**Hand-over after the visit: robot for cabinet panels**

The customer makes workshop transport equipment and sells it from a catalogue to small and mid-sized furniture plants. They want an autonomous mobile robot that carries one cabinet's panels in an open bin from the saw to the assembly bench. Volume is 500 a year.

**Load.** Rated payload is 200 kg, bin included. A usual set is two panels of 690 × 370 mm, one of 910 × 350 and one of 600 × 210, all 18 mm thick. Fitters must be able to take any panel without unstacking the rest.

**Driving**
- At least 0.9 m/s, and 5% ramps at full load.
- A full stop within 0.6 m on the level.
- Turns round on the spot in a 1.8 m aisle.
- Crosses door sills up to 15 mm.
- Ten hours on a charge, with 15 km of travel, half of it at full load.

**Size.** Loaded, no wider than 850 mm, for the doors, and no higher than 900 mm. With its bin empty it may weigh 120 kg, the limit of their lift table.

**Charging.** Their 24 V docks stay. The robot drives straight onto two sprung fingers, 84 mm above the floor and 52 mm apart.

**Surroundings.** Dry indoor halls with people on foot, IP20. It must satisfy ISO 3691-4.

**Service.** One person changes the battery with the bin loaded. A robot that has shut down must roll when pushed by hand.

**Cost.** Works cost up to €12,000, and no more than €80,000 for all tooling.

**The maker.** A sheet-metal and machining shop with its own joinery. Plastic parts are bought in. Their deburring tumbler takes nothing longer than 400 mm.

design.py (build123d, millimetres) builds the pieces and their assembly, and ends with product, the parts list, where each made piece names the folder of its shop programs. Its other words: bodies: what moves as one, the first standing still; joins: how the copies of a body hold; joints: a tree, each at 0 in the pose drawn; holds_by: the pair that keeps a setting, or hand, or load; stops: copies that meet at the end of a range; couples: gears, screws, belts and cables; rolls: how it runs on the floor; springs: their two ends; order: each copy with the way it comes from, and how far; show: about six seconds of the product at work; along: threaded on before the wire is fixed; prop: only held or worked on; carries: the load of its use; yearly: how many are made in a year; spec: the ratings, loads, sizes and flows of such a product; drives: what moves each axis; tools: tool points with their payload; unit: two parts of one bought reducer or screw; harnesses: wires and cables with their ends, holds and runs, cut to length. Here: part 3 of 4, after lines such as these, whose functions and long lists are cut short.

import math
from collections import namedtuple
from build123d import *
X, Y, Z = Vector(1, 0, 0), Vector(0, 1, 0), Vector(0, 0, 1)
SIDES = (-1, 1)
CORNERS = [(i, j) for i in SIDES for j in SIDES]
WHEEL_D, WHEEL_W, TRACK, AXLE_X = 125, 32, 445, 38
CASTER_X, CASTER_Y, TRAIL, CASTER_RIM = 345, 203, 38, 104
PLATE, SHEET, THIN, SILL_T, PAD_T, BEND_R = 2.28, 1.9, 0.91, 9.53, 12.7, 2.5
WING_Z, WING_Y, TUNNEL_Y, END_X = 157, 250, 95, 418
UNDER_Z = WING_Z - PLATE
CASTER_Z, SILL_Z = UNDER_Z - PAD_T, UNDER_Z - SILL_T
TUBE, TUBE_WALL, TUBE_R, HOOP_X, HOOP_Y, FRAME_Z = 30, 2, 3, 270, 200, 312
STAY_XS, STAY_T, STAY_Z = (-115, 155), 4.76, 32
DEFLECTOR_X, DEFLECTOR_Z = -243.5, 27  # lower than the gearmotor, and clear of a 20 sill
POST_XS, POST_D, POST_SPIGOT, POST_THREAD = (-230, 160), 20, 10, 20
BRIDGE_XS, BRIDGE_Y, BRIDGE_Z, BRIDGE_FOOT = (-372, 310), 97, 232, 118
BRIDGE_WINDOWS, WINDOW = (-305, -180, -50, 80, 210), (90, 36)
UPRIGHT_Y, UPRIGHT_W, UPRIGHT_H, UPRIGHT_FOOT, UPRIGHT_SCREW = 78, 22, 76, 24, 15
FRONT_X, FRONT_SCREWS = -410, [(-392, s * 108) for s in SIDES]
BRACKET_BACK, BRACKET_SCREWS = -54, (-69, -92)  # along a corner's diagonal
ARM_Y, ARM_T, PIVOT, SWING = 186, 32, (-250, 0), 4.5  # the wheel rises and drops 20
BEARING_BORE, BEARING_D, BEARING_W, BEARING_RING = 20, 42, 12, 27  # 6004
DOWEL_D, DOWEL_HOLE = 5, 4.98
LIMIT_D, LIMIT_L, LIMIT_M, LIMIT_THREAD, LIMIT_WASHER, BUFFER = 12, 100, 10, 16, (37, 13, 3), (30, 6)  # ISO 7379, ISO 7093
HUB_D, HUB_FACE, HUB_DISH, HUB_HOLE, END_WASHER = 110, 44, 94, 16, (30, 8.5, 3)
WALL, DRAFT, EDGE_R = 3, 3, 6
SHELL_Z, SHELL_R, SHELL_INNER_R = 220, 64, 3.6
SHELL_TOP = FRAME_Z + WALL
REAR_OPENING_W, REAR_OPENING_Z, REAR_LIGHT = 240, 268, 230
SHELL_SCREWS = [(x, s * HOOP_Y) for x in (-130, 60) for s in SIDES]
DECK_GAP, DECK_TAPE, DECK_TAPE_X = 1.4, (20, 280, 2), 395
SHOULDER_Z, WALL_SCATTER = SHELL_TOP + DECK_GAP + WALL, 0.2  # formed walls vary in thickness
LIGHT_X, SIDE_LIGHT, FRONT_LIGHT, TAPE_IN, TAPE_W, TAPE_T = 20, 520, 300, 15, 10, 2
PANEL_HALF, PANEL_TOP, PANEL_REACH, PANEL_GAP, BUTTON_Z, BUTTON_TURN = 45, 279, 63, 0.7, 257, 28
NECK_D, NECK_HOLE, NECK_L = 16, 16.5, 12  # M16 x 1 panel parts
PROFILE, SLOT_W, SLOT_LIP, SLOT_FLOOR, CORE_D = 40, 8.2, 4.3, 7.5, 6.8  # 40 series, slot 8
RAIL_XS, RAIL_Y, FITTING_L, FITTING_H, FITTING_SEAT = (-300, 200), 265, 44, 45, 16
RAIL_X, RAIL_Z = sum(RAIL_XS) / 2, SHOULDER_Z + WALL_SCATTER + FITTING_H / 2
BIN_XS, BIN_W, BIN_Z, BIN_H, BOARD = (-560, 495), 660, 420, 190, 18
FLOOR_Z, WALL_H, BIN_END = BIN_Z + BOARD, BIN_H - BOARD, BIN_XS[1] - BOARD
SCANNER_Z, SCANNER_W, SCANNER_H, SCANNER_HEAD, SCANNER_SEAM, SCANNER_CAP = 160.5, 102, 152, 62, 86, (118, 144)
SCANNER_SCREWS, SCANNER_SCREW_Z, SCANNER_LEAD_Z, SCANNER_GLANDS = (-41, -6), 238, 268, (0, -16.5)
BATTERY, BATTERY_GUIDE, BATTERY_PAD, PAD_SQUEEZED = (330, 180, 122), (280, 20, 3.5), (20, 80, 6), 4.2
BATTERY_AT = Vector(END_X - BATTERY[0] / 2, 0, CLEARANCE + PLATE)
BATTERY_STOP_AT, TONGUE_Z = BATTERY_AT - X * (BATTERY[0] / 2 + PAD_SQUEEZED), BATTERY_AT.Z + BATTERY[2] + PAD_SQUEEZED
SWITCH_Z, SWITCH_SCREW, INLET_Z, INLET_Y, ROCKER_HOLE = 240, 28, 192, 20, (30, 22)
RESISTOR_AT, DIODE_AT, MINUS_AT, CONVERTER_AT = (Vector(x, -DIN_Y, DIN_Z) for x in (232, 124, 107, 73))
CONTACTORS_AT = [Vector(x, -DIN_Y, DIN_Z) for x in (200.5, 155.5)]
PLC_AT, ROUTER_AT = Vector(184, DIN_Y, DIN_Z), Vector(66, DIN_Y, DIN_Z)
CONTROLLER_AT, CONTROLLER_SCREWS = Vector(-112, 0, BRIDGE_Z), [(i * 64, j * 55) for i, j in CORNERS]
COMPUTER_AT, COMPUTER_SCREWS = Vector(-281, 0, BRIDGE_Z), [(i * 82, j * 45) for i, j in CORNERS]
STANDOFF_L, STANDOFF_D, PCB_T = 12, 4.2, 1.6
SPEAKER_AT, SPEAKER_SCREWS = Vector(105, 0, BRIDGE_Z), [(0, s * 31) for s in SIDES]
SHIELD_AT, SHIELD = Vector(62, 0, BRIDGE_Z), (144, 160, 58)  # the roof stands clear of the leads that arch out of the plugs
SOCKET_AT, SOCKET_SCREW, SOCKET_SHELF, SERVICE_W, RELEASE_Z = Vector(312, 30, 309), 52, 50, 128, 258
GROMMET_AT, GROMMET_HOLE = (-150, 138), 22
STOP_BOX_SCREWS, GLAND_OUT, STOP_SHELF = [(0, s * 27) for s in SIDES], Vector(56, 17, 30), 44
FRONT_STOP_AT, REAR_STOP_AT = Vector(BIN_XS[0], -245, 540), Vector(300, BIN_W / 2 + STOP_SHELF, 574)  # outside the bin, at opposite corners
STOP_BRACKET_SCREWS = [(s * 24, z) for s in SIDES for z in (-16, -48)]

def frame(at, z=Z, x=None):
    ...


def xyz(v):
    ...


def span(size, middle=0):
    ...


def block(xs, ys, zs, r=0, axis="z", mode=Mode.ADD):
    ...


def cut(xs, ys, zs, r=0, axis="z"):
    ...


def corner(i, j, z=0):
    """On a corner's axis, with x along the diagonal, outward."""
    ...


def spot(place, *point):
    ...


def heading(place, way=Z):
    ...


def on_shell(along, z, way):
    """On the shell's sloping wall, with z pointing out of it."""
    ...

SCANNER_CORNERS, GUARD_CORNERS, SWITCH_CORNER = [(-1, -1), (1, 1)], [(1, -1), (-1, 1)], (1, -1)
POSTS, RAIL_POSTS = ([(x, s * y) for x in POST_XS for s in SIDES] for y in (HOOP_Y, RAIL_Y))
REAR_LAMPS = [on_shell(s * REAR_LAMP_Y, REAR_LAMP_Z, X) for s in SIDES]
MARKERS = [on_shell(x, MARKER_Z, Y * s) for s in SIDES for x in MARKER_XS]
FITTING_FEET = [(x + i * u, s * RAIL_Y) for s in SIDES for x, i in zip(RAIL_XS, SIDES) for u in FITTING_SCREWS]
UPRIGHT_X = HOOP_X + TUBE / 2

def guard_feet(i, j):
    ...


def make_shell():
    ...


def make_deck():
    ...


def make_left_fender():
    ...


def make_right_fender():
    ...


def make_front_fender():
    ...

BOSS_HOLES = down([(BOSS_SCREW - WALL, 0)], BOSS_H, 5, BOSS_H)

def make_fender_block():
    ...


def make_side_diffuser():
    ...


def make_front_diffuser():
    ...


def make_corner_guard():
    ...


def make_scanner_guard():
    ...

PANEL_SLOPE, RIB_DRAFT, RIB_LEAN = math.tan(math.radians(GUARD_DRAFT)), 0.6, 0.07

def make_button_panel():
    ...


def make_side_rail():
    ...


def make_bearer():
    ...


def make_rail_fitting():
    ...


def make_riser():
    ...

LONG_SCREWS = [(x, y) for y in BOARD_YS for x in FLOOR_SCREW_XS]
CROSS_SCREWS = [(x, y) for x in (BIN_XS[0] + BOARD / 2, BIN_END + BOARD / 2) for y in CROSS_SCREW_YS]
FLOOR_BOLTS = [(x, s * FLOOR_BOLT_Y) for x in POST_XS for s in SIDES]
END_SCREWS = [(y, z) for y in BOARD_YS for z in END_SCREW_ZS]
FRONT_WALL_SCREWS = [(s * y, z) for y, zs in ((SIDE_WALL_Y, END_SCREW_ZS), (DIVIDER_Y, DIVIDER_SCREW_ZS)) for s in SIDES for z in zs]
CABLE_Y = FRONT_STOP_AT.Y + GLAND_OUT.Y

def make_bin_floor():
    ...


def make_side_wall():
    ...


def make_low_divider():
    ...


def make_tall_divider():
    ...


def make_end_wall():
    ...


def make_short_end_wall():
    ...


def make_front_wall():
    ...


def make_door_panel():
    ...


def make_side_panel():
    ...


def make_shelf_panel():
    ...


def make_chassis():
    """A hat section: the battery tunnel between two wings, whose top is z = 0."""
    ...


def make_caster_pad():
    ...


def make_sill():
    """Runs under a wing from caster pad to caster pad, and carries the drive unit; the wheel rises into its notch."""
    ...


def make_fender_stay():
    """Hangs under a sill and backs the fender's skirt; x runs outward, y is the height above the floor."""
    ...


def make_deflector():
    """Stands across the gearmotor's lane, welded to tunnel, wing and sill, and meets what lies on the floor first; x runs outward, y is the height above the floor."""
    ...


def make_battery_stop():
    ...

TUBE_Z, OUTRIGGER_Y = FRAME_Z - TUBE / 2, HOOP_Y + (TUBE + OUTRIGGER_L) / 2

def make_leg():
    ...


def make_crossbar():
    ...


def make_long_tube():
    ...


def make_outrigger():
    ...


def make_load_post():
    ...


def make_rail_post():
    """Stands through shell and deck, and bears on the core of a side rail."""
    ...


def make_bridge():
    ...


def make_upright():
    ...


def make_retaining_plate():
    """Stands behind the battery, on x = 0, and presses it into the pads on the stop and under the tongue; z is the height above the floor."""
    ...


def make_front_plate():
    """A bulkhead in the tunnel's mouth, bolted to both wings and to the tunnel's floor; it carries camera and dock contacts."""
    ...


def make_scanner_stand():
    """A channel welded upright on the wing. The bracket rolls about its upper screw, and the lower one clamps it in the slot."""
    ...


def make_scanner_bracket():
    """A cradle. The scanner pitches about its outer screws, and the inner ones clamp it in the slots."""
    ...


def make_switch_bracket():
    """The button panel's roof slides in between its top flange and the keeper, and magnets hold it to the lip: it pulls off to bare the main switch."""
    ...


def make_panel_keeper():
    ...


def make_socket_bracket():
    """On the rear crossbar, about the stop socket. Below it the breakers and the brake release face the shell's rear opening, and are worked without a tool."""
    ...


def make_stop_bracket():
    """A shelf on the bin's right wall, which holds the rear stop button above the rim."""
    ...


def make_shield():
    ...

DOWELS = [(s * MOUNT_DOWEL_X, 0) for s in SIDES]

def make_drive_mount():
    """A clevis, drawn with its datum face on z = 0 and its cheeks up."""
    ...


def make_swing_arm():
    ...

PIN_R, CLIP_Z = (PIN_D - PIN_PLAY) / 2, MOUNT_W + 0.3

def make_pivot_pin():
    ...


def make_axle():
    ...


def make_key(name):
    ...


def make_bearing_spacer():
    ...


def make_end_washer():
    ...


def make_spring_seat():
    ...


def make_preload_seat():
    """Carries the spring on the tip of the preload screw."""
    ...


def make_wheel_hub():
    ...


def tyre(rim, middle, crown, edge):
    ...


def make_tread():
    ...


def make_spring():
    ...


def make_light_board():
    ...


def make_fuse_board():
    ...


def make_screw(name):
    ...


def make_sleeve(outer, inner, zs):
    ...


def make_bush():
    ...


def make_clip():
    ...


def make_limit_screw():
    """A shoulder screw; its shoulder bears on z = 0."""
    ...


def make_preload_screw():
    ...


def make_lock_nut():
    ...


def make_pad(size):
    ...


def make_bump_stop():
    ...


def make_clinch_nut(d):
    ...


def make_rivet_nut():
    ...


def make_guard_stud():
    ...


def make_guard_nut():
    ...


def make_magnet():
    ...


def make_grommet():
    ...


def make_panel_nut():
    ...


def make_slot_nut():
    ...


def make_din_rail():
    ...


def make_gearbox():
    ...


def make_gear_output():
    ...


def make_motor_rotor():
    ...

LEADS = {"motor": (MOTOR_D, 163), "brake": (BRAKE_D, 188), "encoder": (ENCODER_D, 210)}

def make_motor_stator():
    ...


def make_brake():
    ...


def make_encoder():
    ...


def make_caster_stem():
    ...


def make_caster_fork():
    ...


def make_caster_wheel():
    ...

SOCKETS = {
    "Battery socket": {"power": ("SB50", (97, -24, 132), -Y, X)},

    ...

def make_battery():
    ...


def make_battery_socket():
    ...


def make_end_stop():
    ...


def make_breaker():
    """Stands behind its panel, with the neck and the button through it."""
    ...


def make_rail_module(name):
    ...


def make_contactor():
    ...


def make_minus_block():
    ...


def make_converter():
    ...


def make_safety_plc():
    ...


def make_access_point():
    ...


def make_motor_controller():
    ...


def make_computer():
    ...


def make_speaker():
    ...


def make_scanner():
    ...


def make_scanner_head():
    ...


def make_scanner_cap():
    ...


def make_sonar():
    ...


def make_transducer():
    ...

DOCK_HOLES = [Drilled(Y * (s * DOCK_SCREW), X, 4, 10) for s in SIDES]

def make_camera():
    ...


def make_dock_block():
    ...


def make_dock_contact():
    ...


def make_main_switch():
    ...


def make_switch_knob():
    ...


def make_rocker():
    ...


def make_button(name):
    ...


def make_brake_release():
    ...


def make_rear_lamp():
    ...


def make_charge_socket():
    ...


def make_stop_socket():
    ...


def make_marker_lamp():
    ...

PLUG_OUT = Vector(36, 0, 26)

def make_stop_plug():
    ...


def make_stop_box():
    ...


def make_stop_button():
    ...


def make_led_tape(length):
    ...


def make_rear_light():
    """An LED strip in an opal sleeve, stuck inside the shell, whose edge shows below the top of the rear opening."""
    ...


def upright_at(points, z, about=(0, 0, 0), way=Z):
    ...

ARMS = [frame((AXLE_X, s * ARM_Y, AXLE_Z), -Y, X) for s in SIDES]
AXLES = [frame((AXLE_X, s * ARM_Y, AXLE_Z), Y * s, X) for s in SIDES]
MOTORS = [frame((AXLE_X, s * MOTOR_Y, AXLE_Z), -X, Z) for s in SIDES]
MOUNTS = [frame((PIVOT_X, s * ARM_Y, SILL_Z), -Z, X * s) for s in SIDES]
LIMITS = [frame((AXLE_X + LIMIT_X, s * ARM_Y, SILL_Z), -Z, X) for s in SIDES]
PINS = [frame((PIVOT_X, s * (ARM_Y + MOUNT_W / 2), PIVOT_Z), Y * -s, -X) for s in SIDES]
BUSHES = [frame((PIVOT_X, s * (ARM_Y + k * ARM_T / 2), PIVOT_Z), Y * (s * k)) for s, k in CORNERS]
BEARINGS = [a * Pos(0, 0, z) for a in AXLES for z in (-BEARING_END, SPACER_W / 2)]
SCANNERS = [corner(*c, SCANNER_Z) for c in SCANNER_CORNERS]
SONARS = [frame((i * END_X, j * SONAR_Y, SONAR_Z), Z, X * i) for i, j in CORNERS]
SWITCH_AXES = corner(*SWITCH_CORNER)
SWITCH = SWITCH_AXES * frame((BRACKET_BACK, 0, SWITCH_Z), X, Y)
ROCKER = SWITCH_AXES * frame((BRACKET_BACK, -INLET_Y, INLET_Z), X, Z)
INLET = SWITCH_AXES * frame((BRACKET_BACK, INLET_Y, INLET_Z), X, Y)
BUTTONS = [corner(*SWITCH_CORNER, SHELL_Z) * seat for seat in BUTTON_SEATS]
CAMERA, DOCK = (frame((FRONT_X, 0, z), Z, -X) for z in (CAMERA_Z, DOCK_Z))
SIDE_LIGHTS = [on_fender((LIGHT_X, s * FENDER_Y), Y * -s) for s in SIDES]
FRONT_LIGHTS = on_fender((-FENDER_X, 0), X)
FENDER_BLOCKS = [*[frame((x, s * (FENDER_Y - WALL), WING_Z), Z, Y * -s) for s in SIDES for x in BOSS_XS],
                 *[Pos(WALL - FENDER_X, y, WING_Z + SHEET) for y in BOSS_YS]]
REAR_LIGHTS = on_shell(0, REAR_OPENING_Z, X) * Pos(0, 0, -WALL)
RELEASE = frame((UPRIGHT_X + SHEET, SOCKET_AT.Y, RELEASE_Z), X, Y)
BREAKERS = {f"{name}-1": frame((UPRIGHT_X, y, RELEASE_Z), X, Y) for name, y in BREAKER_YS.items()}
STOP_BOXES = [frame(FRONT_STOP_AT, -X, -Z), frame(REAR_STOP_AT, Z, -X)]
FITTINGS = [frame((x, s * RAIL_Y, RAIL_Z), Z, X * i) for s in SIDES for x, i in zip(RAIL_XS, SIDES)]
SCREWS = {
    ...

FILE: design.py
    "Dock screw": ("ISO7380 M4x8", [DOCK * frame(h.at - X * SHEET, -X) for h in DOCK_HOLES]),
    "Switch screw": ("ISO7380 M4x8", [SWITCH * Pos(s * SWITCH_SCREW, 0, 3) for s in SIDES]),
    "Guard screw": ("TAPPING 3.5x13", upright_at([f for c in GUARD_CORNERS for f in guard_feet(*c)], UNDER_Z, way=-Z)),
    "Fender screw": ("ISO7380 M4x20", [p * Pos(BOSS_HOLES[0].at) for p in FENDER_BLOCKS]),
    "Shell screw": ("ISO7380 M4x12", upright_at(SHELL_SCREWS, SHELL_TOP)),
    "Fitting screw": ("ISO7380 M5x10", upright_at(FITTING_FEET, SHOULDER_Z - WALL, way=-Z)),
    "Profile screw": ("ISO4762 M8x30", [p * frame(X * FITTING_SEAT, X) for p in FITTINGS]),
    "Post screw": ("ISO4762 M6x25", upright_at(RAIL_POSTS, RAIL_Z + SLOT_FLOOR)),
    "Bearer screw": ("ISO4762 M8x70", upright_at(POSTS, BIN_Z - PROFILE / 2 + SLOT_FLOOR)),
    "Bin bolt": ("ISO10642 M8x30", upright_at(FLOOR_BOLTS, FLOOR_Z)),
    "Floor screw": ("WOOD 4x50", upright_at(LONG_SCREWS + CROSS_SCREWS, BIN_Z, way=-Z)),
    "Wall screw": ("WOOD 4x50", [frame((BIN_XS[1], y, FLOOR_Z + z), X) for y, z in END_SCREWS] + [frame((BIN_XS[0], y, FLOOR_Z + z), -X) for y, z in FRONT_WALL_SCREWS]),
    "Stop box screw": ("TAPPING 3.5x13", [STOP_BOXES[0] * Pos(x, y, 3) for x, y in STOP_BOX_SCREWS]
                       + [frame(REAR_STOP_AT + Vector(x, PLATE - STOP_SHELF, z), Y) for x, z in STOP_BRACKET_SCREWS]),
    "Stop shelf screw": ("ISO7380 M4x8", [STOP_BOXES[1] * Pos(x, y, 3) for x, y in STOP_BOX_SCREWS]),
}


# Wiring. Pin 1 of each board connector, in the board's coordinates.

FUSE_PLUGS = {
    "J1": ((53.2, -14), ("GND", "24V_BOARD")), "J2": ((-12.8, -9), ("GND", "CHARGE")), "J3": ((-38.8, -9), ("GND", "DOCK")),
    "J4": ((-12, 32), ("24V_PC", "GND")), "J5": ((26, 32), ("24V_PLC", "GND", "BOOST", "HOLD")), "J6": ((8, 32), ("24V_AP", "GND")), "J7": ((-40, 32), ("24V_LOGIC", "GND")),
    "J8": ((-52, 42), ("BRAKE", "GND")), "J9": ((-26, 42), ("BRAKE", "GND")), "J10": ((38, 42), ("BRAKE", "BRAKE", "START", "BRAKE_FEED", "24V_AUX")),
}
STRIP, MARKER_NETS = ("12V_LIGHT", "STRIP_R", "STRIP_G", "STRIP_B"), ("12V_LIGHT", "MARKER")
LIGHT_PLUGS = {  # those that carry 5 V are JST PH, the others JST XH
    "J1": ((-28, -56), ("+12V", "GND")), "J2": ((-31, 56), ("PC_RXD", "PC_TXD", "GND")),
    "J3": ((5, -68), STRIP), "J4": ((5, 68), STRIP), "J5": ((-31, 68), STRIP),
    **{f"J{5 + k}": ((5 + 18 * i, 68 * j), ("+5V", "GND", "TRIG", f"ECHO{k}")) for k, (i, j) in enumerate(CORNERS, 1)},
    "J10": ((-14, -56), MARKER_NETS * 2), "J11": ((-14, 56), MARKER_NETS * 2),
    "J12": ((28, -20), ("+5V", "SOUND")), "J13": ((26, 56), ("BMS_RXD", "BMS_TXD", "GND")), "J14": ((15, -56), ("12V_LIGHT", "RED", "12V_LIGHT", "YELLOW", *STRIP)),
}
HANDS = [("left", 1, -1), ("right", 2, 1)]
FRAME_UNDER = FRAME_Z - TUBE

TIE_MOUNTS = {
    **{f"{side} loom {k}": frame((x, s * BRIDGE_Y, 218), Y * s, X) for side, _, s in HANDS for k, x in enumerate((-242, -115, 145, 275), 1)},
    **{f"{side} lamps": frame((20, s * HOOP_Y, FRAME_UNDER), -Z, Y) for side, _, s in HANDS},
    **{f"{side} motor": frame((-120, s * BRIDGE_Y, 196), Y * s, X + Z) for side, _, s in HANDS},
    **{f"minus {k}": frame((x, -BRIDGE_Y, 196), -Y, X) for k, x in enumerate((275, 145), 1)},
    **{f"feed {k}": frame((-34, y, BRIDGE_Z), Z, Y) for k, y in enumerate((-82, 82), 1)},
    **{f"coils {k}": frame((170, y, BRIDGE_Z), Z, Y) for k, y in enumerate((-70, 70), 1)},
    **{f"buttons {k}": frame((HOOP_X - TUBE / 2, y, TUBE_Z), -X, Y) for k, y in enumerate((-45, 50), 1)},
    **{f"charge {k}": frame((x, -218, WING_Z), Z, X) for k, x in enumerate((190, 70), 1)},
    "dock": frame((-242, -150, WING_Z), Z, X), "computer": frame((-60, -HOOP_Y + TUBE / 2, TUBE_Z), Y, X),
    "dock 2": frame((-170, -180, WING_Z), Z, X), "computer 2": frame((-160, -HOOP_Y + TUBE / 2, TUBE_Z), Y, X), "feed": frame((-34, 0, BRIDGE_Z), Z, Y),
    "lan 2": frame((-15, HOOP_Y - 5, FRAME_UNDER), -Z, X),
    "scanner 1": frame((TUBE / 2 - HOOP_X, 20, TUBE_Z), X, Y), "scanner 2": frame((-60, HOOP_Y - TUBE / 2, TUBE_Z), -Y, X),
    "lan": frame((-110, HOOP_Y - 5, FRAME_UNDER), -Z, X), "rear lamps": frame((232, -38, BRIDGE_Z), Z, X), "battery": frame((250, 55, BRIDGE_Z), Z, X),
    "rear plug": frame((300, -38, BRIDGE_Z), Z, X), "release": frame((188, 0, BRIDGE_Z), Z, Y),
    "board feed": frame((95, -HOOP_Y + TUBE / 2, TUBE_Z), Y, X), "pilot": frame((HOOP_X, -128, FRAME_UNDER), -Z, X),
    **{f"cross {k}": frame((-52, y, BRIDGE_Z), Z, Y) for k, y in enumerate((-82, 82), 1)},
    **{f"control {k}": frame((x, -BRIDGE_Y, 176), -Y, X) for k, x in enumerate((25, 135), 1)},
    **{f"data {k}": frame((x, BRIDGE_Y, 174), Y, X) for k, x in enumerate((145, 25, -125, -242), 1)}, "wheel": frame((20, BRIDGE_Y, 196), Y, X),
    "panel": SWITCH_AXES * frame((2, PANEL_HALF - WALL - (BUTTON_Z - SHELL_Z) * PANEL_SLOPE, BUTTON_Z), -Y - Z * PANEL_SLOPE, X),
    **{f"lane {k}": frame((x, y, FLOOR_Z), Z, X) for k, (x, y) in enumerate(((-70, -214), (-240, -214), (-410, -214), (-515, CABLE_Y)), 1)},
    **{f"across {k}": frame((-500, y, BIN_Z), -Z, Y) for k, y in enumerate((-160, 20, 200), 1)},
    **{f"along {k}": frame((x, 290, BIN_Z), -Z, X) for k, x in enumerate((-410, -250, -90, 70), 1)},
    # under the bridge's roof, to hold the dock lead and the camera's cable clear of the front windows' edges
    **{f"{side} window": frame((BRIDGE_WINDOWS[0] - s * 12, s * 20, BRIDGE_Z - SHEET), -Z, Y) for side, _, s in HANDS},
}


def make_tie_mount():
    with BuildPart() as p:
        block(span(16), span(16), (0, 1.5), 2)
        block(span(6), span(11), (0, 5))
        cut(span(6), span(5), (1.5, 3.5))
    return p.part


BUTTON_NAMES = ("Halt", "Reset", "Power")
UNITS = {"Battery-1": Pos(BATTERY_AT), "Battery socket-1": Pos(BATTERY_AT), **BREAKERS, "Precharge resistor-1": Pos(RESISTOR_AT), "Minus block-1": Pos(MINUS_AT),
         "Return diode-1": Pos(DIODE_AT), "Brake release-1": RELEASE, **{f"{name} button-1": p for name, p in zip(BUTTON_NAMES, BUTTONS)},
         "Converter-1": Pos(CONVERTER_AT), "Motor controller-1": Pos(CONTROLLER_AT), "Computer-1": Pos(COMPUTER_AT), "Safety PLC-1": Pos(PLC_AT),
         "Access point-1": Pos(ROUTER_AT), "Camera-1": CAMERA, **{f"Contactor-{k}": Pos(at) for k, at in enumerate(CONTACTORS_AT, 1)},
         **{f"Sonar-{k}": p for k, p in enumerate(SONARS, 1)}, **{f"Marker lamp-{k}": p for k, p in enumerate(MARKERS, 1)},
         "Red lamp-1": REAR_LAMPS[0], "Yellow lamp-1": REAR_LAMPS[1]}
FREE_LENGTHS = {
    "Battery lead": (130, 115, 135, 185), "Switch lead": (220,), "Board link": (110,), "Release link": (130,), "Breaker link": (225,), "Contactor link": (110,),
    "Precharge feed": (105,), "Precharge lead": (105,), "Diode link": (115,), "Return lead": (135,), "Drive plus": (295,), "Drive minus": (235,),
    "Fuse board feed": (165, 255, 155), "Converter feed": (180,), "Computer feed": (175, 105, 150), "Logic feed": (120,), "Light feed": (170,),
    "Right bay feed": (105, 100, 85, 85, 240, 150), "Charging lead": (85, 48, 145, 125, 230), "Dock lead": (220, 170, 85, 155),
    "Left motor leads": (53, 47, 60, 95, 105, 110, 120, 170, 250, 75), "Right motor leads": (53, 47, 60, 95, 105, 110, 150, 115, 120, 170, 105),
    "Control loom": (80, 115, 120, 95, 90, 26, 145, 100, 78, 110, 75, 160, 130, 105, 45, 31, 20, 30, 345, 100, 125), "Front scanner cable": (240, 305, 310),
    "Rear scanner cable": (110,), "Front scan data": (85,), "Rear scan data": (255, 125, 155, 125, 170), "Drive monitor": (380,), "Stop loop": (245,),
    "Stop cable": (1145, 172, 172, 108, 155), "Stop link": (275, 182, 182, 145, 162, 162, 162, 400), "Controller USB": (220,), "Camera USB": (160, 225),
    "Computer LAN": (230, 100, 150), "PLC LAN": (170,), "Light board link": (315,), "Battery data": (130, 235), "Speaker lead": (50,),
    "Left front loom": (90, 100, 135, 115, 85), "Left rear loom": (105, 85, 43, 135, 46, 120, 110, 40), "Left marker feed": (160, 70),
    "Left marker leads": (65, 70, 95, 120, 90, 145, 150), "Right front loom": (90, 100, 135, 115, 85, 75, 125),
    "Right rear loom": (105, 85, 43, 135, 46, 120, 110, 40), "Right marker feed": (160, 70), "Right marker leads": (65, 70, 95, 120, 90, 145, 150),
    "Left strip lead": (60,), "Right strip lead": (60,), "Rear lamp feed": (230, 75, 70), "Rear lamp leads": (50, 75, 110, 75, 120, 120),
}
COLOURS = ("red", "black", "white", "yellow", "green", "blue")


def end(copy, by, place, at=(0, 0, 0), out=Z, row=X, **more):
    return {"on": copy, "by": by, "at": xyz(spot(place, *at)), "out": xyz(heading(place, out)), "row": xyz(heading(place, row)), **more}


def plug(copy, name):
    by, at, out, row = SOCKETS[copy[:-2]][name]
    return end(copy, by, UNITS[copy], at, out, row, keyed="coding pin and label")


def lights(ref):
    return {"board": "Light board-1", "ref": ref, "keyed": "label and length"}


def fuses(ref):
    return {"board": "Fuse board-1", "ref": ref, "keyed": "label and length"}


def behind(copy, place, by="lead", **more):
    return end(copy, by, place, (0, 0, -NECK_L), -Z, **more)


def inline(by, at, out, mates):
    """One half of a plug pair that hangs free."""
    return {"by": by, "at": xyz(at), "out": xyz(out), "row": [abs(c) for c in xyz(Z.cross(out))], "mates": mates}


def gland(k, side):
    """The screw terminals that a cable reaches through this gland, one for each core."""
    at, place = Vector(0, side * GLAND_OUT.Y, GLAND_OUT.Z), STOP_BOXES[k - 1]
    pins = {name: xyz(spot(place, *(at + Y * (2 * n - 3)))) for n, name in enumerate(STOP_TERMINALS[k, side])}
    return end(f"Stop box-{k}", "screw", place, at, X, Y, pins=pins)


def through_gland(k, side):
    return [xyz(spot(STOP_BOXES[k - 1], GLAND_OUT.X + u, side * GLAND_OUT.Y, GLAND_OUT.Z)) for u in (6, -12)]


def ties(*names, lift=8, aside=0, **more):
    return {n: {"tie": f"Tie mount-{list(TIE_MOUNTS).index(n) + 1}", "at": xyz(spot(TIE_MOUNTS[n], 0, aside, lift)), "along": xyz(heading(TIE_MOUNTS[n], X)), **more}
            for n in names}


def taped(along, way, z=262, lift=1.5):
    place = on_shell(along, z, way)
    return {"by": "tape", "on": "Shell-1", "at": xyz(spot(place, 0, 0, -WALL - lift)), "along": xyz(heading(place, X))}


def fork(at, along):
    return {"at": xyz(at), "along": xyz(along)}


def straight(a, b, nets, size, amps, first=1, colours=COLOURS):
    """Wires from pin first onward of a to pin 1 onward of b."""
    return [[net, f"{a}.{first + k}", f"{b}.{k + 1}", f"{size} {colours[k]}", amps] for k, net in enumerate(nets)]


def serial(nets):
    """RS-232, from pins 2, 3 and 5 of a D-sub."""
    return [[net, f"a.{pin}", f"b.{k}", f"AWG24 {colour}", 0.02] for k, (net, pin, colour) in enumerate(zip(nets, (2, 3, 5), ("white", "green", "black")), 1)]


def cable(kind, a, b, nets, amps, first=1, **more):
    """A cable from pin 1 onward of a to pin first onward of b."""
    return {"kind": kind, "from": a, "to": b, "cores": [[net, str(k + 1), str(k + first), COLOURS[k], amps] for k, net in enumerate(nets)], **more}


def stop_cable(a, b):
    """Each core joins the two terminals that carry its net."""
    far = {net: pin for pin, net in b.items()}
    return [{"kind": "4x0.5 black cable", "d": 8, "from": "a", "to": "b", "cores": [[net, pin, far[net], colour, 0.02] for (pin, net), colour in zip(a.items(), COLOURS)]}]


def measured(via, lengths):
    """A run with the next free length behind each end or hold but the last."""
    return [item for stop in via[:-1] for item in ((stop, next(lengths, 0)) if isinstance(stop, str) else (stop,))] + via[-1:]


def harness(name, ends, runs, wires=(), cables=(), holds=None, after="@Front fender"):
    lengths = iter(FREE_LENGTHS.get(name, ()))
    runs = [{**run, "via": measured(run["via"], lengths)} if isinstance(run, dict) else measured(run, lengths) for run in runs]
    return {"name": name, "after": after, "ends": ends, "holds": holds or {}, "runs": runs, "wires": list(wires), "cables": list(cables)}


def link(name, a, b, way, wires=(), cables=(), cover=None, **more):
    via = ["a", *way, "b"]
    return harness(name, {"a": a, "b": b}, [{"via": via, "cover": cover} if cover else via], wires, cables, **more)


def heavy(net, colour="red"):
    return [[net, "a.1", "b.1", f"4 mm2 silicone {colour}", 25]]


def ready(kind, d):
    return [{"kind": kind, "d": d, "from": "a", "to": "b", "amps": 0.5}]


def scan_data(tag):
    """RS-422, into pins 3, 4 and 5 of a serial port."""
    return [cable("2x2x0.14 screened twisted pair cable", "a", "b", (f"SCAN{tag}+", f"SCAN{tag}-", "GND"), 0.02, 3)]


def motor_leads(side, k, s):
    """The motor and one encoder channel go to the controller, the other channel to the PLC, the brake to the fuse board."""
    ends = {name: end(f"{piece}-{k}", "lead", MOTORS[k - 1], (LEADS[name][0] / 2 + 3, 0, LEADS[name][1]), X, Y)
            for name, piece in (("motor", "Motor stator"), ("brake", "Brake"), ("encoder", "Encoder"))}
    ends.update({f"{n} plug": plug("Motor controller-1", f"{n} {side}") for n in ("motor", "encoder")})
    ends.update({"brake plug": fuses(f"J{7 + k}"), "plc": plug("Safety PLC-1", f"{side} wheel")})
    x, y, tag, high = GROMMET_AT[0], s * GROMMET_AT[1], side[0].upper(), f"{side} motor"
    over = [high, [-85, s * 122, 214], [-54, s * 112, 236], *("cross 1", "cross 2")[::-s]]
    to_plc, to_board = (([*over, [-35, 122, 240], [60, 112, 246], [115, 120, 268], "plc"], [high, [-100, -122, 212], "brake plug"]) if s < 0 else
                        ([high, [-70, 110, 203], "wheel", [70, 112, 214], "plc"], [*over, [-62, -122, 232], "brake plug"]))
    return harness(f"{side.title()} motor leads", ends,
                   [["motor", "low"], ["brake", "low"], ["encoder", "low"], {"via": ["low", [x, y, 166], high], "cover": "braid"},
                    [high, [x + 42, s * 126, 228], "motor plug"], {"via": [high, [x + 30, s * 120, 228], "encoder plug"], "cover": "twisted"},
                    {"via": to_plc, "cover": "twisted"}, to_board],
                   straight("motor plug", "motor", (f"M{tag}+", f"M{tag}-"), "1.5 mm2 silicone", 10.5)
                   + straight("brake plug", "brake", ("BRAKE", "GND"), "AWG22 flex", 0.4, colours=("brown", "grey"))
                   + straight("encoder", "encoder plug", ("ENC_5V", "GND", f"ENC{tag}_A", f"ENC{tag}_B"), "AWG26 flex", 0.05)
                   + straight("encoder", "plc", ("ENC_24V", "GND", f"SAFE{tag}_A", f"SAFE{tag}_B"), "AWG26 flex", 0.05, 5),
                   holds={"low": fork((x, y, 140), Z), **ties(high, *["wheel"] * (s > 0)), **ties("cross 1", "cross 2", lift=7, aside=2 * s)})


def loom(side, k, s):
    """Light strips and ultrasonic modules of one side; the right one also feeds the front strip. The side strip unplugs, so that its fender comes off."""
    t1, t2, t3, t4 = (f"{side} loom {n}" for n in range(1, 5))
    ends = {"strip plug": lights(f"J{2 + k}"), "front plug": lights(f"J{5 + k}"), "rear plug": lights(f"J{7 + k}"),
            "front": plug(f"Sonar-{k}", "plug"), "rear": plug(f"Sonar-{k + 2}", "plug"),
            "strip": end(f"Side LED tape-{k}", "lead", SIDE_LIGHTS[k - 1], (-s * SIDE_LIGHT / 2, TAPE_IN, 1), X * -s, Y)}
    runs = [["front plug", [15, s * 90, 264], "fore"], {"via": ["fore", t2, t1, "nose"], "cover": "spiral"}, ["nose", [-388, s * 135, 170], "front"]]
    wires = straight("front plug", "front", LIGHT_PLUGS[f"J{5 + k}"][1], "AWG26", 0.05)
    if s > 0:
        ends.update({"nose plug": lights("J5"), "nose strip": end("Front LED tape-1", "lead", FRONT_LIGHTS, (-FRONT_LIGHT / 2, TAPE_IN, 1), -X, Y)})
        runs += [["nose plug", [0, 88, 262], "fore"], ["nose", [-385, 150, 180], [-408, 170, 185], "nose strip"]]
        wires += straight("nose plug", "nose strip", STRIP, "AWG26", 0.25)
    aft, pair, tail = ("strip plug", "rear plug", "strip", "rear"), Vector(293, s * 226, WING_Z + 7), f"{side.title()} strip lead"
    strip, ends["strip"] = ends["strip"], inline("Micro-Fit 2x2", pair, Y * -s, f"{tail}.a")
    return [harness(f"{side.title()} front loom", {n: e for n, e in ends.items() if n not in aft}, runs, wires,
                    holds={**ties(t1, t2), "fore": fork((-20, s * 106, 228), X), "nose": fork((-345, s * 108, 182), X)},
                    after="@Front fender" if s > 0 else "Sonar screw-1"),  # the left one is plugged before the scanner goes in
            harness(f"{side.title()} rear loom", {n: ends[n] for n in aft},
                    [["strip plug", [52, s * 90, 264], "aft"], ["rear plug", [68, s * 88, 262], "aft"], {"via": ["aft", t3, t4, "tail"], "cover": "spiral"},
                     ["tail", [385, s * 132, 170], "rear"],
                     {"via": ["tail", [322, s * 122, 180], [296, s * 142, 168], "tape", "strip"], "cover": "sleeve"}],
                    straight("rear plug", "rear", LIGHT_PLUGS[f"J{7 + k}"][1], "AWG26", 0.05) + straight("strip plug", "strip", STRIP, "AWG26", 0.25),
                    holds={**ties(t3, t4), "tape": {"by": "tape", "on": "Chassis-1", "at": [290, s * 180, WING_Z + 2], "along": [0, 1, 0]},
                           "aft": fork((105, s * 106, 228), X), "tail": fork((315, s * 112, 205), X - Z)}),
            link(tail, inline("Micro-Fit 2x2", pair, Y * s, f"{side.title()} rear loom.strip"), strip, [[300, s * 253, 184]], straight("a", "b", STRIP, "AWG26", 0.25))]


def marker_leads(side, k, s):
    """A feed on the frame, and leads that are laid in the shell at the bench; they meet under a hatch."""
    feed, leads, pair = f"{side.title()} marker feed", f"{side.title()} marker leads", Vector(-20, s * 240, 290)
    tapes = {f"{n} tape": taped(x, Y * s) for n, x in (("front", -220), ("middle", -130), ("aft", 10), ("rear", 150))}
    lamps = {"front": plug(f"Marker lamp-{2 * k - 1}", "plug"), "rear": plug(f"Marker lamp-{2 * k}", "plug")}
    return [link(feed, lights(f"J{9 + k}"), inline("Micro-Fit 2x2", pair, X, f"{leads}.pair"), [[24, s * 75, 271], f"{side} lamps", [16, s * 232, 282]],
                 straight("a", "b", MARKER_NETS * 2, "AWG24", 0.05), holds=ties(f"{side} lamps", lift=7)),
            harness(leads, {"pair": inline("Micro-Fit 2x2", pair, -X, f"{feed}.b"), **lamps},
                    [["pair", [-60, s * 242, 282], "fork"], ["fork", "middle tape", "front tape", [-295, s * 252, 246], "front"],
                     ["fork", "aft tape", "rear tape", [260, s * 252, 246], "rear"]],
                    straight("pair", "front", MARKER_NETS, "AWG24", 0.05) + straight("pair", "rear", MARKER_NETS, "AWG24", 0.05, 3),
                    holds={**tapes, "fork": fork((-70, s * 260, 270), Y)}, after="Rear light-1")]


def control_loom():
    """Contactor coils, the brakes' feed through both contactors, the brake release, the buttons and the charging socket's break contact."""
    ends = {"board": fuses("J10"), "coils": plug("Safety PLC-1", "coils"), "keys": plug("Safety PLC-1", "buttons"), "switch": plug("Brake release-1", "plug"),
            **{f"k{k}": plug(f"Contactor-{k}", "coil") for k in (1, 2)}, **{n: plug(f"{n} button-1", "plug") for n in BUTTON_NAMES},
            "feed": plug("Release breaker-1", "out"), "socket": end("Charge socket-1", "solder", INLET, (0, 5.5, -NECK_L), -Z, pitch=4)}
    coils = (("K1+", "coils.1", "k1.1"), ("K1-", "coils.2", "k1.2"), ("K2+", "coils.3", "k2.1"), ("K2-", "coils.4", "k2.2"),
             ("MIRROR_OUT", "coils.5", "k1.3"), ("MIRROR", "k1.4", "k2.3"), ("MIRROR_IN", "k2.4", "coils.6"),
             ("BRAKE_FEED", "board.4", "k1.5"), ("BRAKE_MID", "k1.6", "k2.5"), ("BRAKE", "k2.6", "board.1"))
    by_hand = (("24V_RELEASE", "feed.1", "switch.3"), ("BRAKE", "switch.4", "board.2"), ("24V_AUX", "board.5", "Power.3"), ("START", "Power.4", "board.3"))
    keys = [w for k, (n, net) in enumerate(zip((*BUTTON_NAMES, "switch", "socket"), ("HALT", "RESET", "POWER", "RELEASED", "UNPLUGGED")))
            for w in straight("keys", n, ("24V_KEYS", net), "AWG24", 0.02, 2 * k + 1, ("red", "white"))]
    return harness("Control loom", ends,
                   [["board", [-4, -122, 200], [2, -106, 184], "control 1", "control 2", [172, -115, 200], [174, -114, 236], "contactors"],
                    ["k1", [195, -125, 270], "contactors"], ["k2", [164, -125, 270], "contactors"], ["contactors", "coils 1", "coils 2", [195, 112, 268], "coils"],
                    ["coils 1", [180, -36, 240], "release"], ["release", [215, 30, 252], "switch"], ["release", [205, 20, 244], "feed"], ["release", [208, 24, 275], [240, -5, 294], "buttons 1"],
                    {"via": ["socket", [316, -136, 215], [298, -130, 262], "pilot", [246, -108, 286], "buttons 1"], "cover": "sleeve"},
                    *[[n, "fork"] for n in BUTTON_NAMES], ["fork", "panel"],
                    {"via": ["panel", at_switches(-28, 35, 262), at_switches(-44, 48, 264), [385, -115, 280], [370, -75, 285], [330, -80, 272], [295, -104, 270], [255, -98, 274], "buttons 1"], "cover": "spiral"},
                    {"via": ["buttons 1", "buttons 2", [238, 115, 288], "keys"], "cover": "spiral"}],
                   [[*w, "AWG22 orange", 0.8] for w in coils] + [[*w, "AWG24 brown", 0.8] for w in by_hand] + keys,
                   holds={**ties("control 1", "control 2", "coils 2", "release", "pilot", "buttons 1", "buttons 2"), **ties("coils 1", lift=9), **ties("panel", lift=7.5, after="@buttons"),
                          "contactors": fork((170, -95, 244), Y), "fork": fork(at_switches(24, 16, 256), heading(SWITCH_AXES, X - Y))})


def at_switches(*point):
    return xyz(spot(SWITCH_AXES, *point))


SCANNER_NETS = ("24V_SCAN", "GND", "OSSD1", "OSSD2", "EFI_A", "EFI_B")
STOP_NETS = ("TEST1", "STOP1", "TEST2", "STOP2")
# Each channel runs TEST > front contact > LOOP > rear contact > STOP, and comes back by a through terminal (X1, X2; screws a and b) in the front box
STOP_TERMINALS = {(1, -1): {"11": "TEST1", "X1a": "STOP1", "21": "TEST2", "X2a": "STOP2"},
                  (1, 1): {"12": "LOOP1", "X1b": "STOP1", "22": "LOOP2", "X2b": "STOP2"},
                  (2, 1): {"11": "LOOP1", "12": "STOP1", "21": "LOOP2", "22": "STOP2"}}  # by box and gland
LANE_TIES, FLOOR_TIES = ([n for n in TIE_MOUNTS if n.startswith(words)] for words in ("lane", ("across", "along")))
SCANNER_ENDS, DATA_ENDS = ([end(f"Scanner cap-{k}", "mould", p, (BRACKET_BACK - 15, y, SCANNER_LEAD_Z - SCANNER_Z), -X, Y) for k, p in enumerate(SCANNERS, 1)]
                           for y in SCANNER_GLANDS)
REAR_PAIR = Vector(345, -30, 290)

# Rails; "24 V" is the pack's 21 to 29.4 V
#   24 V, 25 A: battery (30 A fuse inside) > main switch > breaker > contactor 1 > contactor 2 > motor controller; return by the minus block
#   24 V, 16 A: main switch > board breaker > fuse board > power relay > converter 5 A, PLC, scanners and brakes 3 A, controller logic 2 A, access point 2 A
#   24 V, 2 A, ahead of the relay: Power button.  24 V, 2 A, ahead of both other breakers: release breaker > brake release > brakes
#   Brakes, through a contact of each contactor in series: the PLC lifts them with 24 V for 0.3 s (BOOST), then the fuse board holds them off with 12 V, 0.4 A
#   12 V, 5 A: converter > computer > camera by USB; converter > light board (2 A fuse) > strips and lamps.  5 V, 0.5 A: light board > ultrasonic modules, speaker
#   Charging, 10 A, also with the relay open: socket (through the rocker) or dock contacts > diodes and a 15 A fuse on the fuse board
# Motors (10.5 A each, 21 A at peak) and the encoders' first channels: the controller, by the motor leads
# Scanners' outputs, both stop boxes in series, buttons, brake release, the charging socket's break contact and the encoders' second channels: PLC inputs.
# The PLC drops both contactors, which cuts motors and brakes alike, and reads their mirror contacts.
# It keeps them open while the brakes are released by hand, and while a plug in the charging socket, live or not, opens UNPLUGGED.
# To start, it closes contactor 1, and the 22 ohm across contactor 2 charge the controller's link (2200 uF) with 1.3 A at most.
# Contactor 2 follows after 0.3 s, on 0.1 V, if the controller reports READY; if not, contactor 1 drops again.
# With the contactors open, the return diode leads the motors' braking current (163 J at most) from the link back to the pack.
# The breakers are reset through the rear opening; the blade fuses stand behind the left fender, whose three screws a key reaches in the scan slot.
# The Power button pulls the relay in, and the PLC holds it; pressed again, it has the PLC shut the computer down and let the relay go.
# Scan data: RS-422 to the computer. Battery data and light board: RS-232.
# The right bay feed along the shield's foot and the battery's minus lead along the bridge's windows run in sleeves
HARNESSES = [
    harness("Battery lead", {"battery": plug("Battery socket-1", "power"), "switch": end("Main switch-1", "ring M6", SWITCH, (11, 0, -11), X, -Z), "minus": plug("Minus block-1", "in")},
            [["battery", [365, -110, 215], "switch"],
             {"via": ["battery", [330, -100, 190], "minus 1", "minus 2", [111, -112, 215], [107, -125, 262], [107, -155, 262], "minus"], "cover": "sleeve"}],
            [["BAT+", "battery.1", "switch.1", "4 mm2 silicone red", 25], ["GND", "battery.2", "minus.1", "4 mm2 silicone black", 25]], holds=ties("minus 1", "minus 2")),
    link("Switch lead", end("Main switch-1", "ring M6", SWITCH, (-11, 0, -11), Y, -Z), plug("Breaker-1", "in"), [[295, -165, 270], [235, -105, 268], [208, -72, 268]], heavy("SWITCHED")),
    link("Board link", plug("Breaker-1", "in 2"), plug("Board breaker-1", "in 2"), [[214, -37, 258]], heavy("SWITCHED")),
    link("Release link", plug("Board breaker-1", "in"), plug("Release breaker-1", "in"), [[214, -11, 267]], heavy("SWITCHED")),
    link("Breaker link", plug("Breaker-1", "out"), plug("Contactor-1", "in"), [[214, -68, 249], [238, -110, 252], [244, -160, 262], [222, -190, 262]], heavy("+24V")),
    link("Contactor link", plug("Contactor-1", "out"), plug("Contactor-2", "in"), [[178, -162, 260]], heavy("BETWEEN")),
    link("Precharge feed", plug("Contactor-1", "out 2"), plug("Precharge resistor-1", "in"), [[228, -160, 250]], heavy("BETWEEN")),
    link("Precharge lead", plug("Precharge resistor-1", "out"), plug("Contactor-2", "out 2"), [[202, -120, 252]], heavy("DRIVE+")),
    link("Diode link", plug("Contactor-2", "out"), plug("Return diode-1", "anode"), [[133, -140, 248]], heavy("DRIVE+")),
    link("Return lead", plug("Contactor-1", "in 2"), plug("Return diode-1", "cathode"), [[170, -206, 262], [135, -204, 256]], heavy("+24V")),
    link("Drive plus", plug("Return diode-1", "anode 2"), plug("Motor controller-1", "plus"), [[90, -122, 276], [-45, -125, 275]], heavy("DRIVE+")),
    link("Drive minus", plug("Minus block-1", "drive"), plug("Motor controller-1", "minus"), [[75, -128, 252], [-35, -118, 258]], heavy("GND", "black")),
    harness("Fuse board feed", {"board": fuses("J1"), "plus": plug("Board breaker-1", "out"), "minus": plug("Minus block-1", "board")},
            [["board", [14, -184, 250], [50, -176, 288], "board feed", [150, -145, 294], [182, -70, 276], [198, -28, 252], "plus"], ["board", [30, -190, 236], [85, -188, 244], "minus"]],
            [["24V_BOARD", "plus.1", "board.2", "2.5 mm2 silicone red", 10], ["GND", "minus.1", "board.1", "2.5 mm2 silicone black", 10]], holds=ties("board feed", lift=7)),
    link("Converter feed", fuses("J4"), plug("Converter-1", "in"), [[-35, -160, 222], [35, -170, 250]], straight("a", "b", ("24V_PC", "GND"), "AWG18", 2)),
    link("Computer feed", plug("Converter-1", "out"), plug("Computer-1", "power"), [[40, -160, 280], "computer", "computer 2", [-215, -140, 272]],
         straight("a", "b", ("+12V", "GND"), "AWG18", 2.5, colours=("yellow", "black")), holds=ties("computer", "computer 2", lift=7)),
    link("Logic feed", fuses("J7"), plug("Motor controller-1", "logic"), [[-96, -128, 238]], straight("a", "b", ("24V_LOGIC", "GND"), "AWG20", 0.2)),
    link("Light feed", plug("Converter-1", "lights"), lights("J1"), [[65, -138, 262], [25, -112, 272], [6, -84, 270]], straight("a", "b", ("+12V", "GND"), "AWG22", 1.3)),
    harness("Right bay feed", {"plc fuse": fuses("J5"), "ap fuse": fuses("J6"), "plc": plug("Safety PLC-1", "power"), "ap": plug("Access point-1", "power")},
            [["plc fuse", [-28, -128, 228], "feed 1"], ["ap fuse", [-36, -128, 228], "feed 1"], {"via": ["feed 1", "feed", "feed 2"], "cover": "sleeve"},
             ["feed 2", [10, 122, 250], [130, 122, 268], "plc"], ["feed 2", [10, 155, 240], "ap"]],
            straight("plc fuse", "plc", FUSE_PLUGS["J5"][1], "AWG20", 1.2) + straight("ap fuse", "ap", ("24V_AP", "GND"), "AWG20", 0.25), holds=ties("feed 1", "feed", "feed 2", lift=7.5)),
    harness("Charging lead", {"board": fuses("J2"), "socket": behind("Charge socket-1", INLET, "solder", pitch=6), "rocker": end("Charge switch-1", "spade 6.3", ROCKER, (0, 0, -24), -Z, pitch=11)},
            [["socket", "fork"], ["rocker", "fork"], ["fork", [248, -175, 172], [240, -215, 166], "charge 1", "charge 2", [25, -210, 195], [-8, -204, 244], [-48, -188, 244], "board"]],
            [["INLET", "socket.1", "rocker.1", "2.5 mm2 silicone red", 10], ["CHARGE", "rocker.2", "board.2", "2.5 mm2 silicone red", 10],
             ["GND", "socket.2", "board.1", "2.5 mm2 silicone black", 10]], holds={**ties("charge 1", "charge 2", lift=9), "fork": fork((266, -140, 182), X)}),
    link("Dock lead", end("Dock block-1", "lead", DOCK, (-6, 0, 0), -X, Y), fuses("J3"), [[-335, 12, 110], [-298, 20, 190], "left window", [-293, -97, 194], [-280, -135, 174], "dock", "dock 2", [-130, -182, 200], [-110, -184, 234]],
         straight("a", "b", FUSE_PLUGS["J3"][1], "2.5 mm2 silicone", 10, colours=("black", "red")), holds=ties("left window", "dock", "dock 2", lift=9)),
    *[motor_leads(*hand) for hand in HANDS],
    control_loom(),
    link("Front scanner cable", SCANNER_ENDS[0], plug("Safety PLC-1", "front"), [[-255, -100, 272], [-240, -50, 290], "scanner 1", [-215, 145, 297], "scanner 2", [140, 150, 318]],
         cables=[cable("6x0.25 screened cable", "a", "b", SCANNER_NETS, 0.3)], holds=ties("scanner 1", "scanner 2")),
    link("Rear scanner cable", SCANNER_ENDS[1], plug("Safety PLC-1", "rear"), [], cables=[cable("6x0.25 screened cable", "a", "b", SCANNER_NETS, 0.3)]),
    link("Front scan data", DATA_ENDS[0], plug("Computer-1", "front scanner"), [], cables=scan_data("F")),
    link("Rear scan data", DATA_ENDS[1], plug("Computer-1", "rear scanner"), [[295, 122, 240], [250, 111, 190], "data 1", "data 2", "data 3", "data 4", [-292, 135, 200], [-303, 140, 245]],
         cables=scan_data("R"), holds=ties("data 1", "data 2", "data 3", "data 4", lift=7.2)),
    link("Drive monitor", plug("Motor controller-1", "safe"), plug("Safety PLC-1", "drive"), [[-80, 140, 240], [20, 135, 280], [150, 118, 284]],
         straight("a", "b", ("ENABLE", "GND", "READY"), "AWG22", 0.05), cover="sleeve"),
    link("Stop loop", behind("Stop socket-1", Pos(SOCKET_AT)), plug("Safety PLC-1", "stop"), [[305, 48, 270], [280, 60, 262], [240, 85, 280], [208, 140, 292]],
         straight("a", "b", STOP_NETS, "AWG22", 0.02), cover="sleeve"),
    link("Stop cable", end("Stop socket-1", "M12 4", Pos(SOCKET_AT), PLUG_OUT, X, Y, drawn="Stop plug-1"), gland(1, -1),
         [[440, 36, 358], [500, 26, 398], [510, 2, 445], [514, -42, 537], [506, -99, 600], [462, -176, 624], [388, -245, 612], [299, -265, 592], [150, -245, 510],
          *LANE_TIES, [-570, CABLE_Y, 450], *through_gland(1, -1)],
         cables=stop_cable(dict(zip("1234", STOP_NETS)), STOP_TERMINALS[1, -1]), holds=ties(*LANE_TIES, lift=9.2), after="Stop plug-1"),
    link("Stop link", gland(1, 1), gland(2, 1),
         [*through_gland(1, 1)[::-1], [-582, -262, 428], [-535, -245, 406], *FLOOR_TIES, [170, 335, 415], [190, 355, 540], *through_gland(2, 1)],
         cables=stop_cable(STOP_TERMINALS[1, 1], STOP_TERMINALS[2, 1]), holds=ties(*FLOOR_TIES, lift=9.2), after="Stop plug-1"),
    link("Controller USB", plug("Motor controller-1", "usb"), plug("Computer-1", "drive"), [[-105, 140, 262], [-185, 140, 268]], cables=ready("USB cable", 4)),
    link("Camera USB", plug("Camera-1", "usb"), plug("Computer-1", "camera"), [[-345, -8, 150], [-320, -12, 200], "right window", [-317, 97, 192], [-320, 140, 215], [-335, 122, 246]],
         cables=ready("USB cable", 4), holds=ties("right window", lift=7)),
    link("Computer LAN", plug("Computer-1", "lan"), plug("Access point-1", "computer"), [[-235, 165, 255], "lan", "lan 2", [55, 155, 268]], cables=ready("Cat6", 5), holds=ties("lan", "lan 2", lift=7.5)),
    link("PLC LAN", plug("Safety PLC-1", "lan"), plug("Access point-1", "plc"), [[115, 163, 298]], cables=ready("Cat6", 5)),
    link("Light board link", plug("Computer-1", "lights"), lights("J2"), [[-225, 118, 274], [-30, 100, 276], [4, 80, 270]], serial(LIGHT_PLUGS["J2"][1])),
    link("Battery data", plug("Battery-1", "data"), lights("J13"), [[325, 54, 242], "battery", [200, 72, 252], [130, 92, 266], [75, 84, 271]],
         serial(LIGHT_PLUGS["J13"][1]), holds=ties("battery", lift=7)),
    link("Speaker lead", end("Speaker-1", "lead", Pos(SPEAKER_AT), (-24, 0, 15), -X, Y), lights("J12"), [[70, -10, 266]], straight("a", "b", LIGHT_PLUGS["J12"][1], "AWG26", 0.1)),
    *[h for hand in HANDS for h in (*loom(*hand), *marker_leads(*hand))],
    link("Rear lamp feed", lights("J14"), inline("Micro-Fit 2x4", REAR_PAIR, -X, "Rear lamp leads.pair"),
         [[70, -84, 271], [140, -90, 264], [200, -55, 256], "rear lamps", "rear plug", [316, -38, 262]],
         straight("a", "b", LIGHT_PLUGS["J14"][1], "AWG24", 0.2, colours=2 * COLOURS[:4]), cover="sleeve", holds=ties("rear lamps", "rear plug")),
    harness("Rear lamp leads", {"pair": inline("Micro-Fit 2x4", REAR_PAIR, X, "Rear lamp feed.b"), "red": plug("Red lamp-1", "plug"), "yellow": plug("Yellow lamp-1", "plug"),
                                "strip": end("Rear light-1", "lead", REAR_LIGHTS, (-REAR_LIGHT / 2, 6, -3), -X, Y)},
            [["pair", "fork"], ["fork", "red tape"], ["red tape", [408, -135, 275], "red"], ["red tape", [428, -132, 284], "strip"], ["fork", "yellow tape", [404, 140, 268], "yellow"]],
            straight("pair", "red", ("12V_LIGHT", "RED"), "AWG24", 0.1) + straight("pair", "yellow", ("12V_LIGHT", "YELLOW"), "AWG24", 0.1, 3)
            + straight("pair", "strip", STRIP, "AWG24", 0.2, 5),
            holds={"fork": fork((400, -25, 288), X), "red tape": taped(-85, X, 290, 2.2), "yellow tape": taped(80, X, 290)}, after="Rear light-1"),
]


if __name__ == "__main__":
    chassis = make_chassis()
    caster_pad = make_caster_pad()
    sill = make_sill()
    fender_stay = make_fender_stay()
    deflector = make_deflector()
    battery_stop = make_battery_stop()
    leg = make_leg()
    crossbar = make_crossbar()
    long_tube = make_long_tube()
    load_post = make_load_post()
    outrigger = make_outrigger()
    rail_post = make_rail_post()
    bridge = make_bridge()
    upright = make_upright()
    retaining_plate = make_retaining_plate()
    front_plate = make_front_plate()
    scanner_stand = make_scanner_stand()
    scanner_bracket = make_scanner_bracket()
    switch_bracket = make_switch_bracket()
    panel_keeper = make_panel_keeper()
    socket_bracket = make_socket_bracket()
    stop_bracket = make_stop_bracket()
    shield = make_shield()
    drive_mount = make_drive_mount()
    mount_dowel = make_sleeve(DOWEL_D, 0, (0, 12))
    limit_screw = make_limit_screw()
    limit_washer = make_sleeve(*LIMIT_WASHER[:2], (-LIMIT_WASHER[2], 0))
    buffer = make_sleeve(BUFFER[0], LIMIT_D - 0.3, (-BUFFER[1], 0))
    bump_stop = make_bump_stop()
    pivot_pin = make_pivot_pin()
    clip = make_clip()
    swing_arm = make_swing_arm()
    bush = make_bush()
    outer_ring = make_sleeve(BEARING_D, BEARING_RING + 0.2, (0, BEARING_W))
    inner_ring = make_sleeve(BEARING_RING, BEARING_BORE, (0, BEARING_W))
    bearing_spacer = make_bearing_spacer()
    axle = make_axle()
    hub_key = make_key("hub")
    gear_key = make_key("gear")
    wheel_hub = make_wheel_hub()
    tread = make_tread()
    end_washer = make_end_washer()
    gearbox = make_gearbox()
    gear_output = make_gear_output()
    motor_stator = make_motor_stator()
    motor_rotor = make_motor_rotor()
    brake = make_brake()
    brake_disc = make_sleeve(46, 8, (176.3, 180.3))
    encoder = make_encoder()
    encoder_disc = make_sleeve(30, 8, (213, 215))
    spring_seat = make_spring_seat()
    preload_seat = make_preload_seat()
    preload_screw = make_preload_screw()
    lock_nut = make_lock_nut()
    spring = make_spring()
    caster_stem = make_caster_stem()
    caster_fork = make_caster_fork()
    caster_wheel = make_caster_wheel()

    caster_tyre = tyre(CASTER_RIM, 0, 4, 4)
    battery = make_battery()
    battery_socket = make_battery_socket()
    battery_pad = make_pad(BATTERY_PAD)
    battery_guide = make_pad(BATTERY_GUIDE)
    main_switch = make_main_switch()
    switch_knob = make_switch_knob()
    charge_switch = make_rocker()
    charge_socket = make_charge_socket()
    dock_block = make_dock_block()
    dock_contact = make_dock_contact()
    din_rail = make_din_rail()
    end_stop = make_end_stop()
    breaker = make_breaker()
    board_breaker = make_breaker()
    release_breaker = make_breaker()
    precharge_resistor = make_rail_module("Precharge resistor")
    return_diode = make_rail_module("Return diode")
    contactor = make_contactor()
    minus_block = make_minus_block()
    converter = make_converter()
    safety_plc = make_safety_plc()
    access_point = make_access_point()
    motor_controller = make_motor_controller()
    computer = make_computer()
    speaker = make_speaker()
    light_board = make_light_board()
    fuse_board = make_fuse_board()
    standoff = make_sleeve(STANDOFF_D, 3, (0, STANDOFF_L))
    small_clinch_nut = make_clinch_nut(4)
    large_clinch_nut = make_clinch_nut(5)
    rivet_nut = make_rivet_nut()
    guard_stud = make_guard_stud()
    guard_nut = make_guard_nut()
    magnet = make_magnet()
    grommet = make_grommet()
    tie_mount = make_tie_mount()
    scanner = make_scanner()
    scanner_head = make_scanner_head()
    scanner_cap = make_scanner_cap()
    sonar = make_sonar()
    transducer = make_transducer()
    camera = make_camera()
    button_panel = make_button_panel()
    halt_button = make_button("Halt")
    reset_button = make_button("Reset")
    power_button = make_button("Power")
    brake_release = make_brake_release()
    red_lamp = make_rear_lamp()
    yellow_lamp = make_rear_lamp()
    marker_lamp = make_marker_lamp()
    panel_nut = make_panel_nut()
    stop_socket = make_stop_socket()
    stop_plug = make_stop_plug()
    stop_box = make_stop_box()
    stop_button = make_stop_button()
    shell = make_shell()
    deck = make_deck()
    deck_tape = make_pad(DECK_TAPE)
    left_fender = make_left_fender()
    right_fender = make_right_fender()
    front_fender = make_front_fender()
    fender_block = make_fender_block()
    corner_guard = make_corner_guard()
    scanner_guard = make_scanner_guard()
    side_led_tape = make_led_tape(SIDE_LIGHT)
    front_led_tape = make_led_tape(FRONT_LIGHT)
    rear_light = make_rear_light()
    side_diffuser = make_side_diffuser()
    front_diffuser = make_front_diffuser()
    side_rail = make_side_rail()
    rail_fitting = make_rail_fitting()
    riser = make_riser()
    bearer = make_bearer()
    slot_nut = make_slot_nut()
    bin_floor = make_bin_floor()
    side_wall = make_side_wall()
    low_divider = make_low_divider()
    tall_divider = make_tall_divider()
    end_wall = make_end_wall()
    short_end_wall = make_short_end_wall()
    front_wall = make_front_wall()
    door_panel = make_door_panel()
    side_panel = make_side_panel()
    shelf_panel = make_shelf_panel()
    screw = {size: make_screw(size) for size in {size for size, _ in SCREWS.values()}}

    assembly = Compound(children=[
        Pos(0, 0, WING_Z) * chassis,  # Chassis-1
        *[frame((i * CASTER_X, j * CASTER_Y, CASTER_Z), Z, X * i) * caster_pad for i, j in CORNERS],  # Caster pad
        *[frame((0, s * ARM_Y, z), Z * s, X) * sill for s, z in zip(SIDES, (UNDER_Z, SILL_Z))],  # Sill
        *[frame(X * x, X * s, Y * s) * fender_stay for s in SIDES for x in STAY_XS],  # Fender stay
        *[frame(X * DEFLECTOR_X, X * s, Y * s) * deflector for s in SIDES],  # Deflector
        Pos(BATTERY_STOP_AT) * battery_stop,  # Battery stop-1
        *[frame((i * HOOP_X, j * HOOP_Y, (WING_Z + TUBE_Z) / 2), Y * j, Z) * leg for i, j in CORNERS],  # Leg
        *[frame((i * HOOP_X, 0, TUBE_Z), Z, Y) * crossbar for i in SIDES],  # Crossbar
        *[Pos(0, s * HOOP_Y, TUBE_Z) * long_tube for s in SIDES],  # Long tube
        *[Pos(x, y, FRAME_Z) * load_post for x, y in POSTS],  # Load post
        *[frame((x, s * OUTRIGGER_Y, TUBE_Z), Z, Y * s) * outrigger for x in POST_XS for s in SIDES],  # Outrigger
        *[Pos(x, y, FRAME_Z) * rail_post for x, y in RAIL_POSTS],  # Rail post
        Pos(0, 0, WING_Z) * bridge,  # Bridge-1
        *[Pos(UPRIGHT_X, s * UPRIGHT_Y, BRIDGE_Z) * upright for s in SIDES],  # Upright
        Pos(END_X, 0, 0) * retaining_plate,  # Retaining plate-1
        Pos(FRONT_X, 0, WING_Z) * front_plate,  # Front plate-1
        *[corner(*c, WING_Z) * scanner_stand for c in SCANNER_CORNERS],  # Scanner stand
        *[corner(*c, WING_Z) * scanner_bracket for c in SCANNER_CORNERS],  # Scanner bracket
        corner(*SWITCH_CORNER, WING_Z) * switch_bracket,  # Switch bracket-1
        corner(*SWITCH_CORNER, WING_Z) * panel_keeper,  # Panel keeper-1
        Pos(SOCKET_AT) * socket_bracket,  # Socket bracket-1
        Pos(REAR_STOP_AT) * stop_bracket,  # Stop bracket-1
        Pos(SHIELD_AT) * shield,  # Shield-1
        *[p * drive_mount for p in MOUNTS],  # Drive mount
        *[p * Pos(x, y, -5) * mount_dowel for p in MOUNTS for x, y in DOWELS],  # Mount dowel
        *[p * limit_screw for p in LIMITS],  # Limit screw
        *[p * Pos(0, 0, LIMIT_L) * limit_washer for p in LIMITS],  # Limit washer
        *[p * Pos(0, 0, LIMIT_L - LIMIT_WASHER[2]) * buffer for p in LIMITS],  # Buffer
        *[frame((AXLE_X, s * ARM_Y, SILL_Z), -Z) * bump_stop for s in SIDES],  # Bump stop
        *[p * pivot_pin for p in PINS],  # Pivot pin
        *[p * Pos(0, 0, CLIP_Z) * clip for p in PINS],  # Clip
        *[p * swing_arm for p in ARMS],  # Swing arm
        *[p * bush for p in BUSHES],  # Bush
        *[p * outer_ring for p in BEARINGS],  # Outer ring
        *[p * inner_ring for p in BEARINGS],  # Inner ring
        *[p * bearing_spacer for p in AXLES],  # Bearing spacer
        *[p * axle for p in AXLES],  # Axle
        *[p * hub_key for p in AXLES],  # Hub key
        *[p * gear_key for p in AXLES],  # Gear key
        *[p * wheel_hub for p in AXLES],  # Wheel hub
        *[p * tread for p in AXLES],  # Tread
        *[p * Pos(0, 0, HUB_FACE) * end_washer for p in AXLES],  # End washer
        *[p * gearbox for p in AXLES],  # Gearbox
        *[p * gear_output for p in AXLES],  # Gear output
        *[p * motor_stator for p in MOTORS],  # Motor stator
        *[p * motor_rotor for p in MOTORS],  # Motor rotor
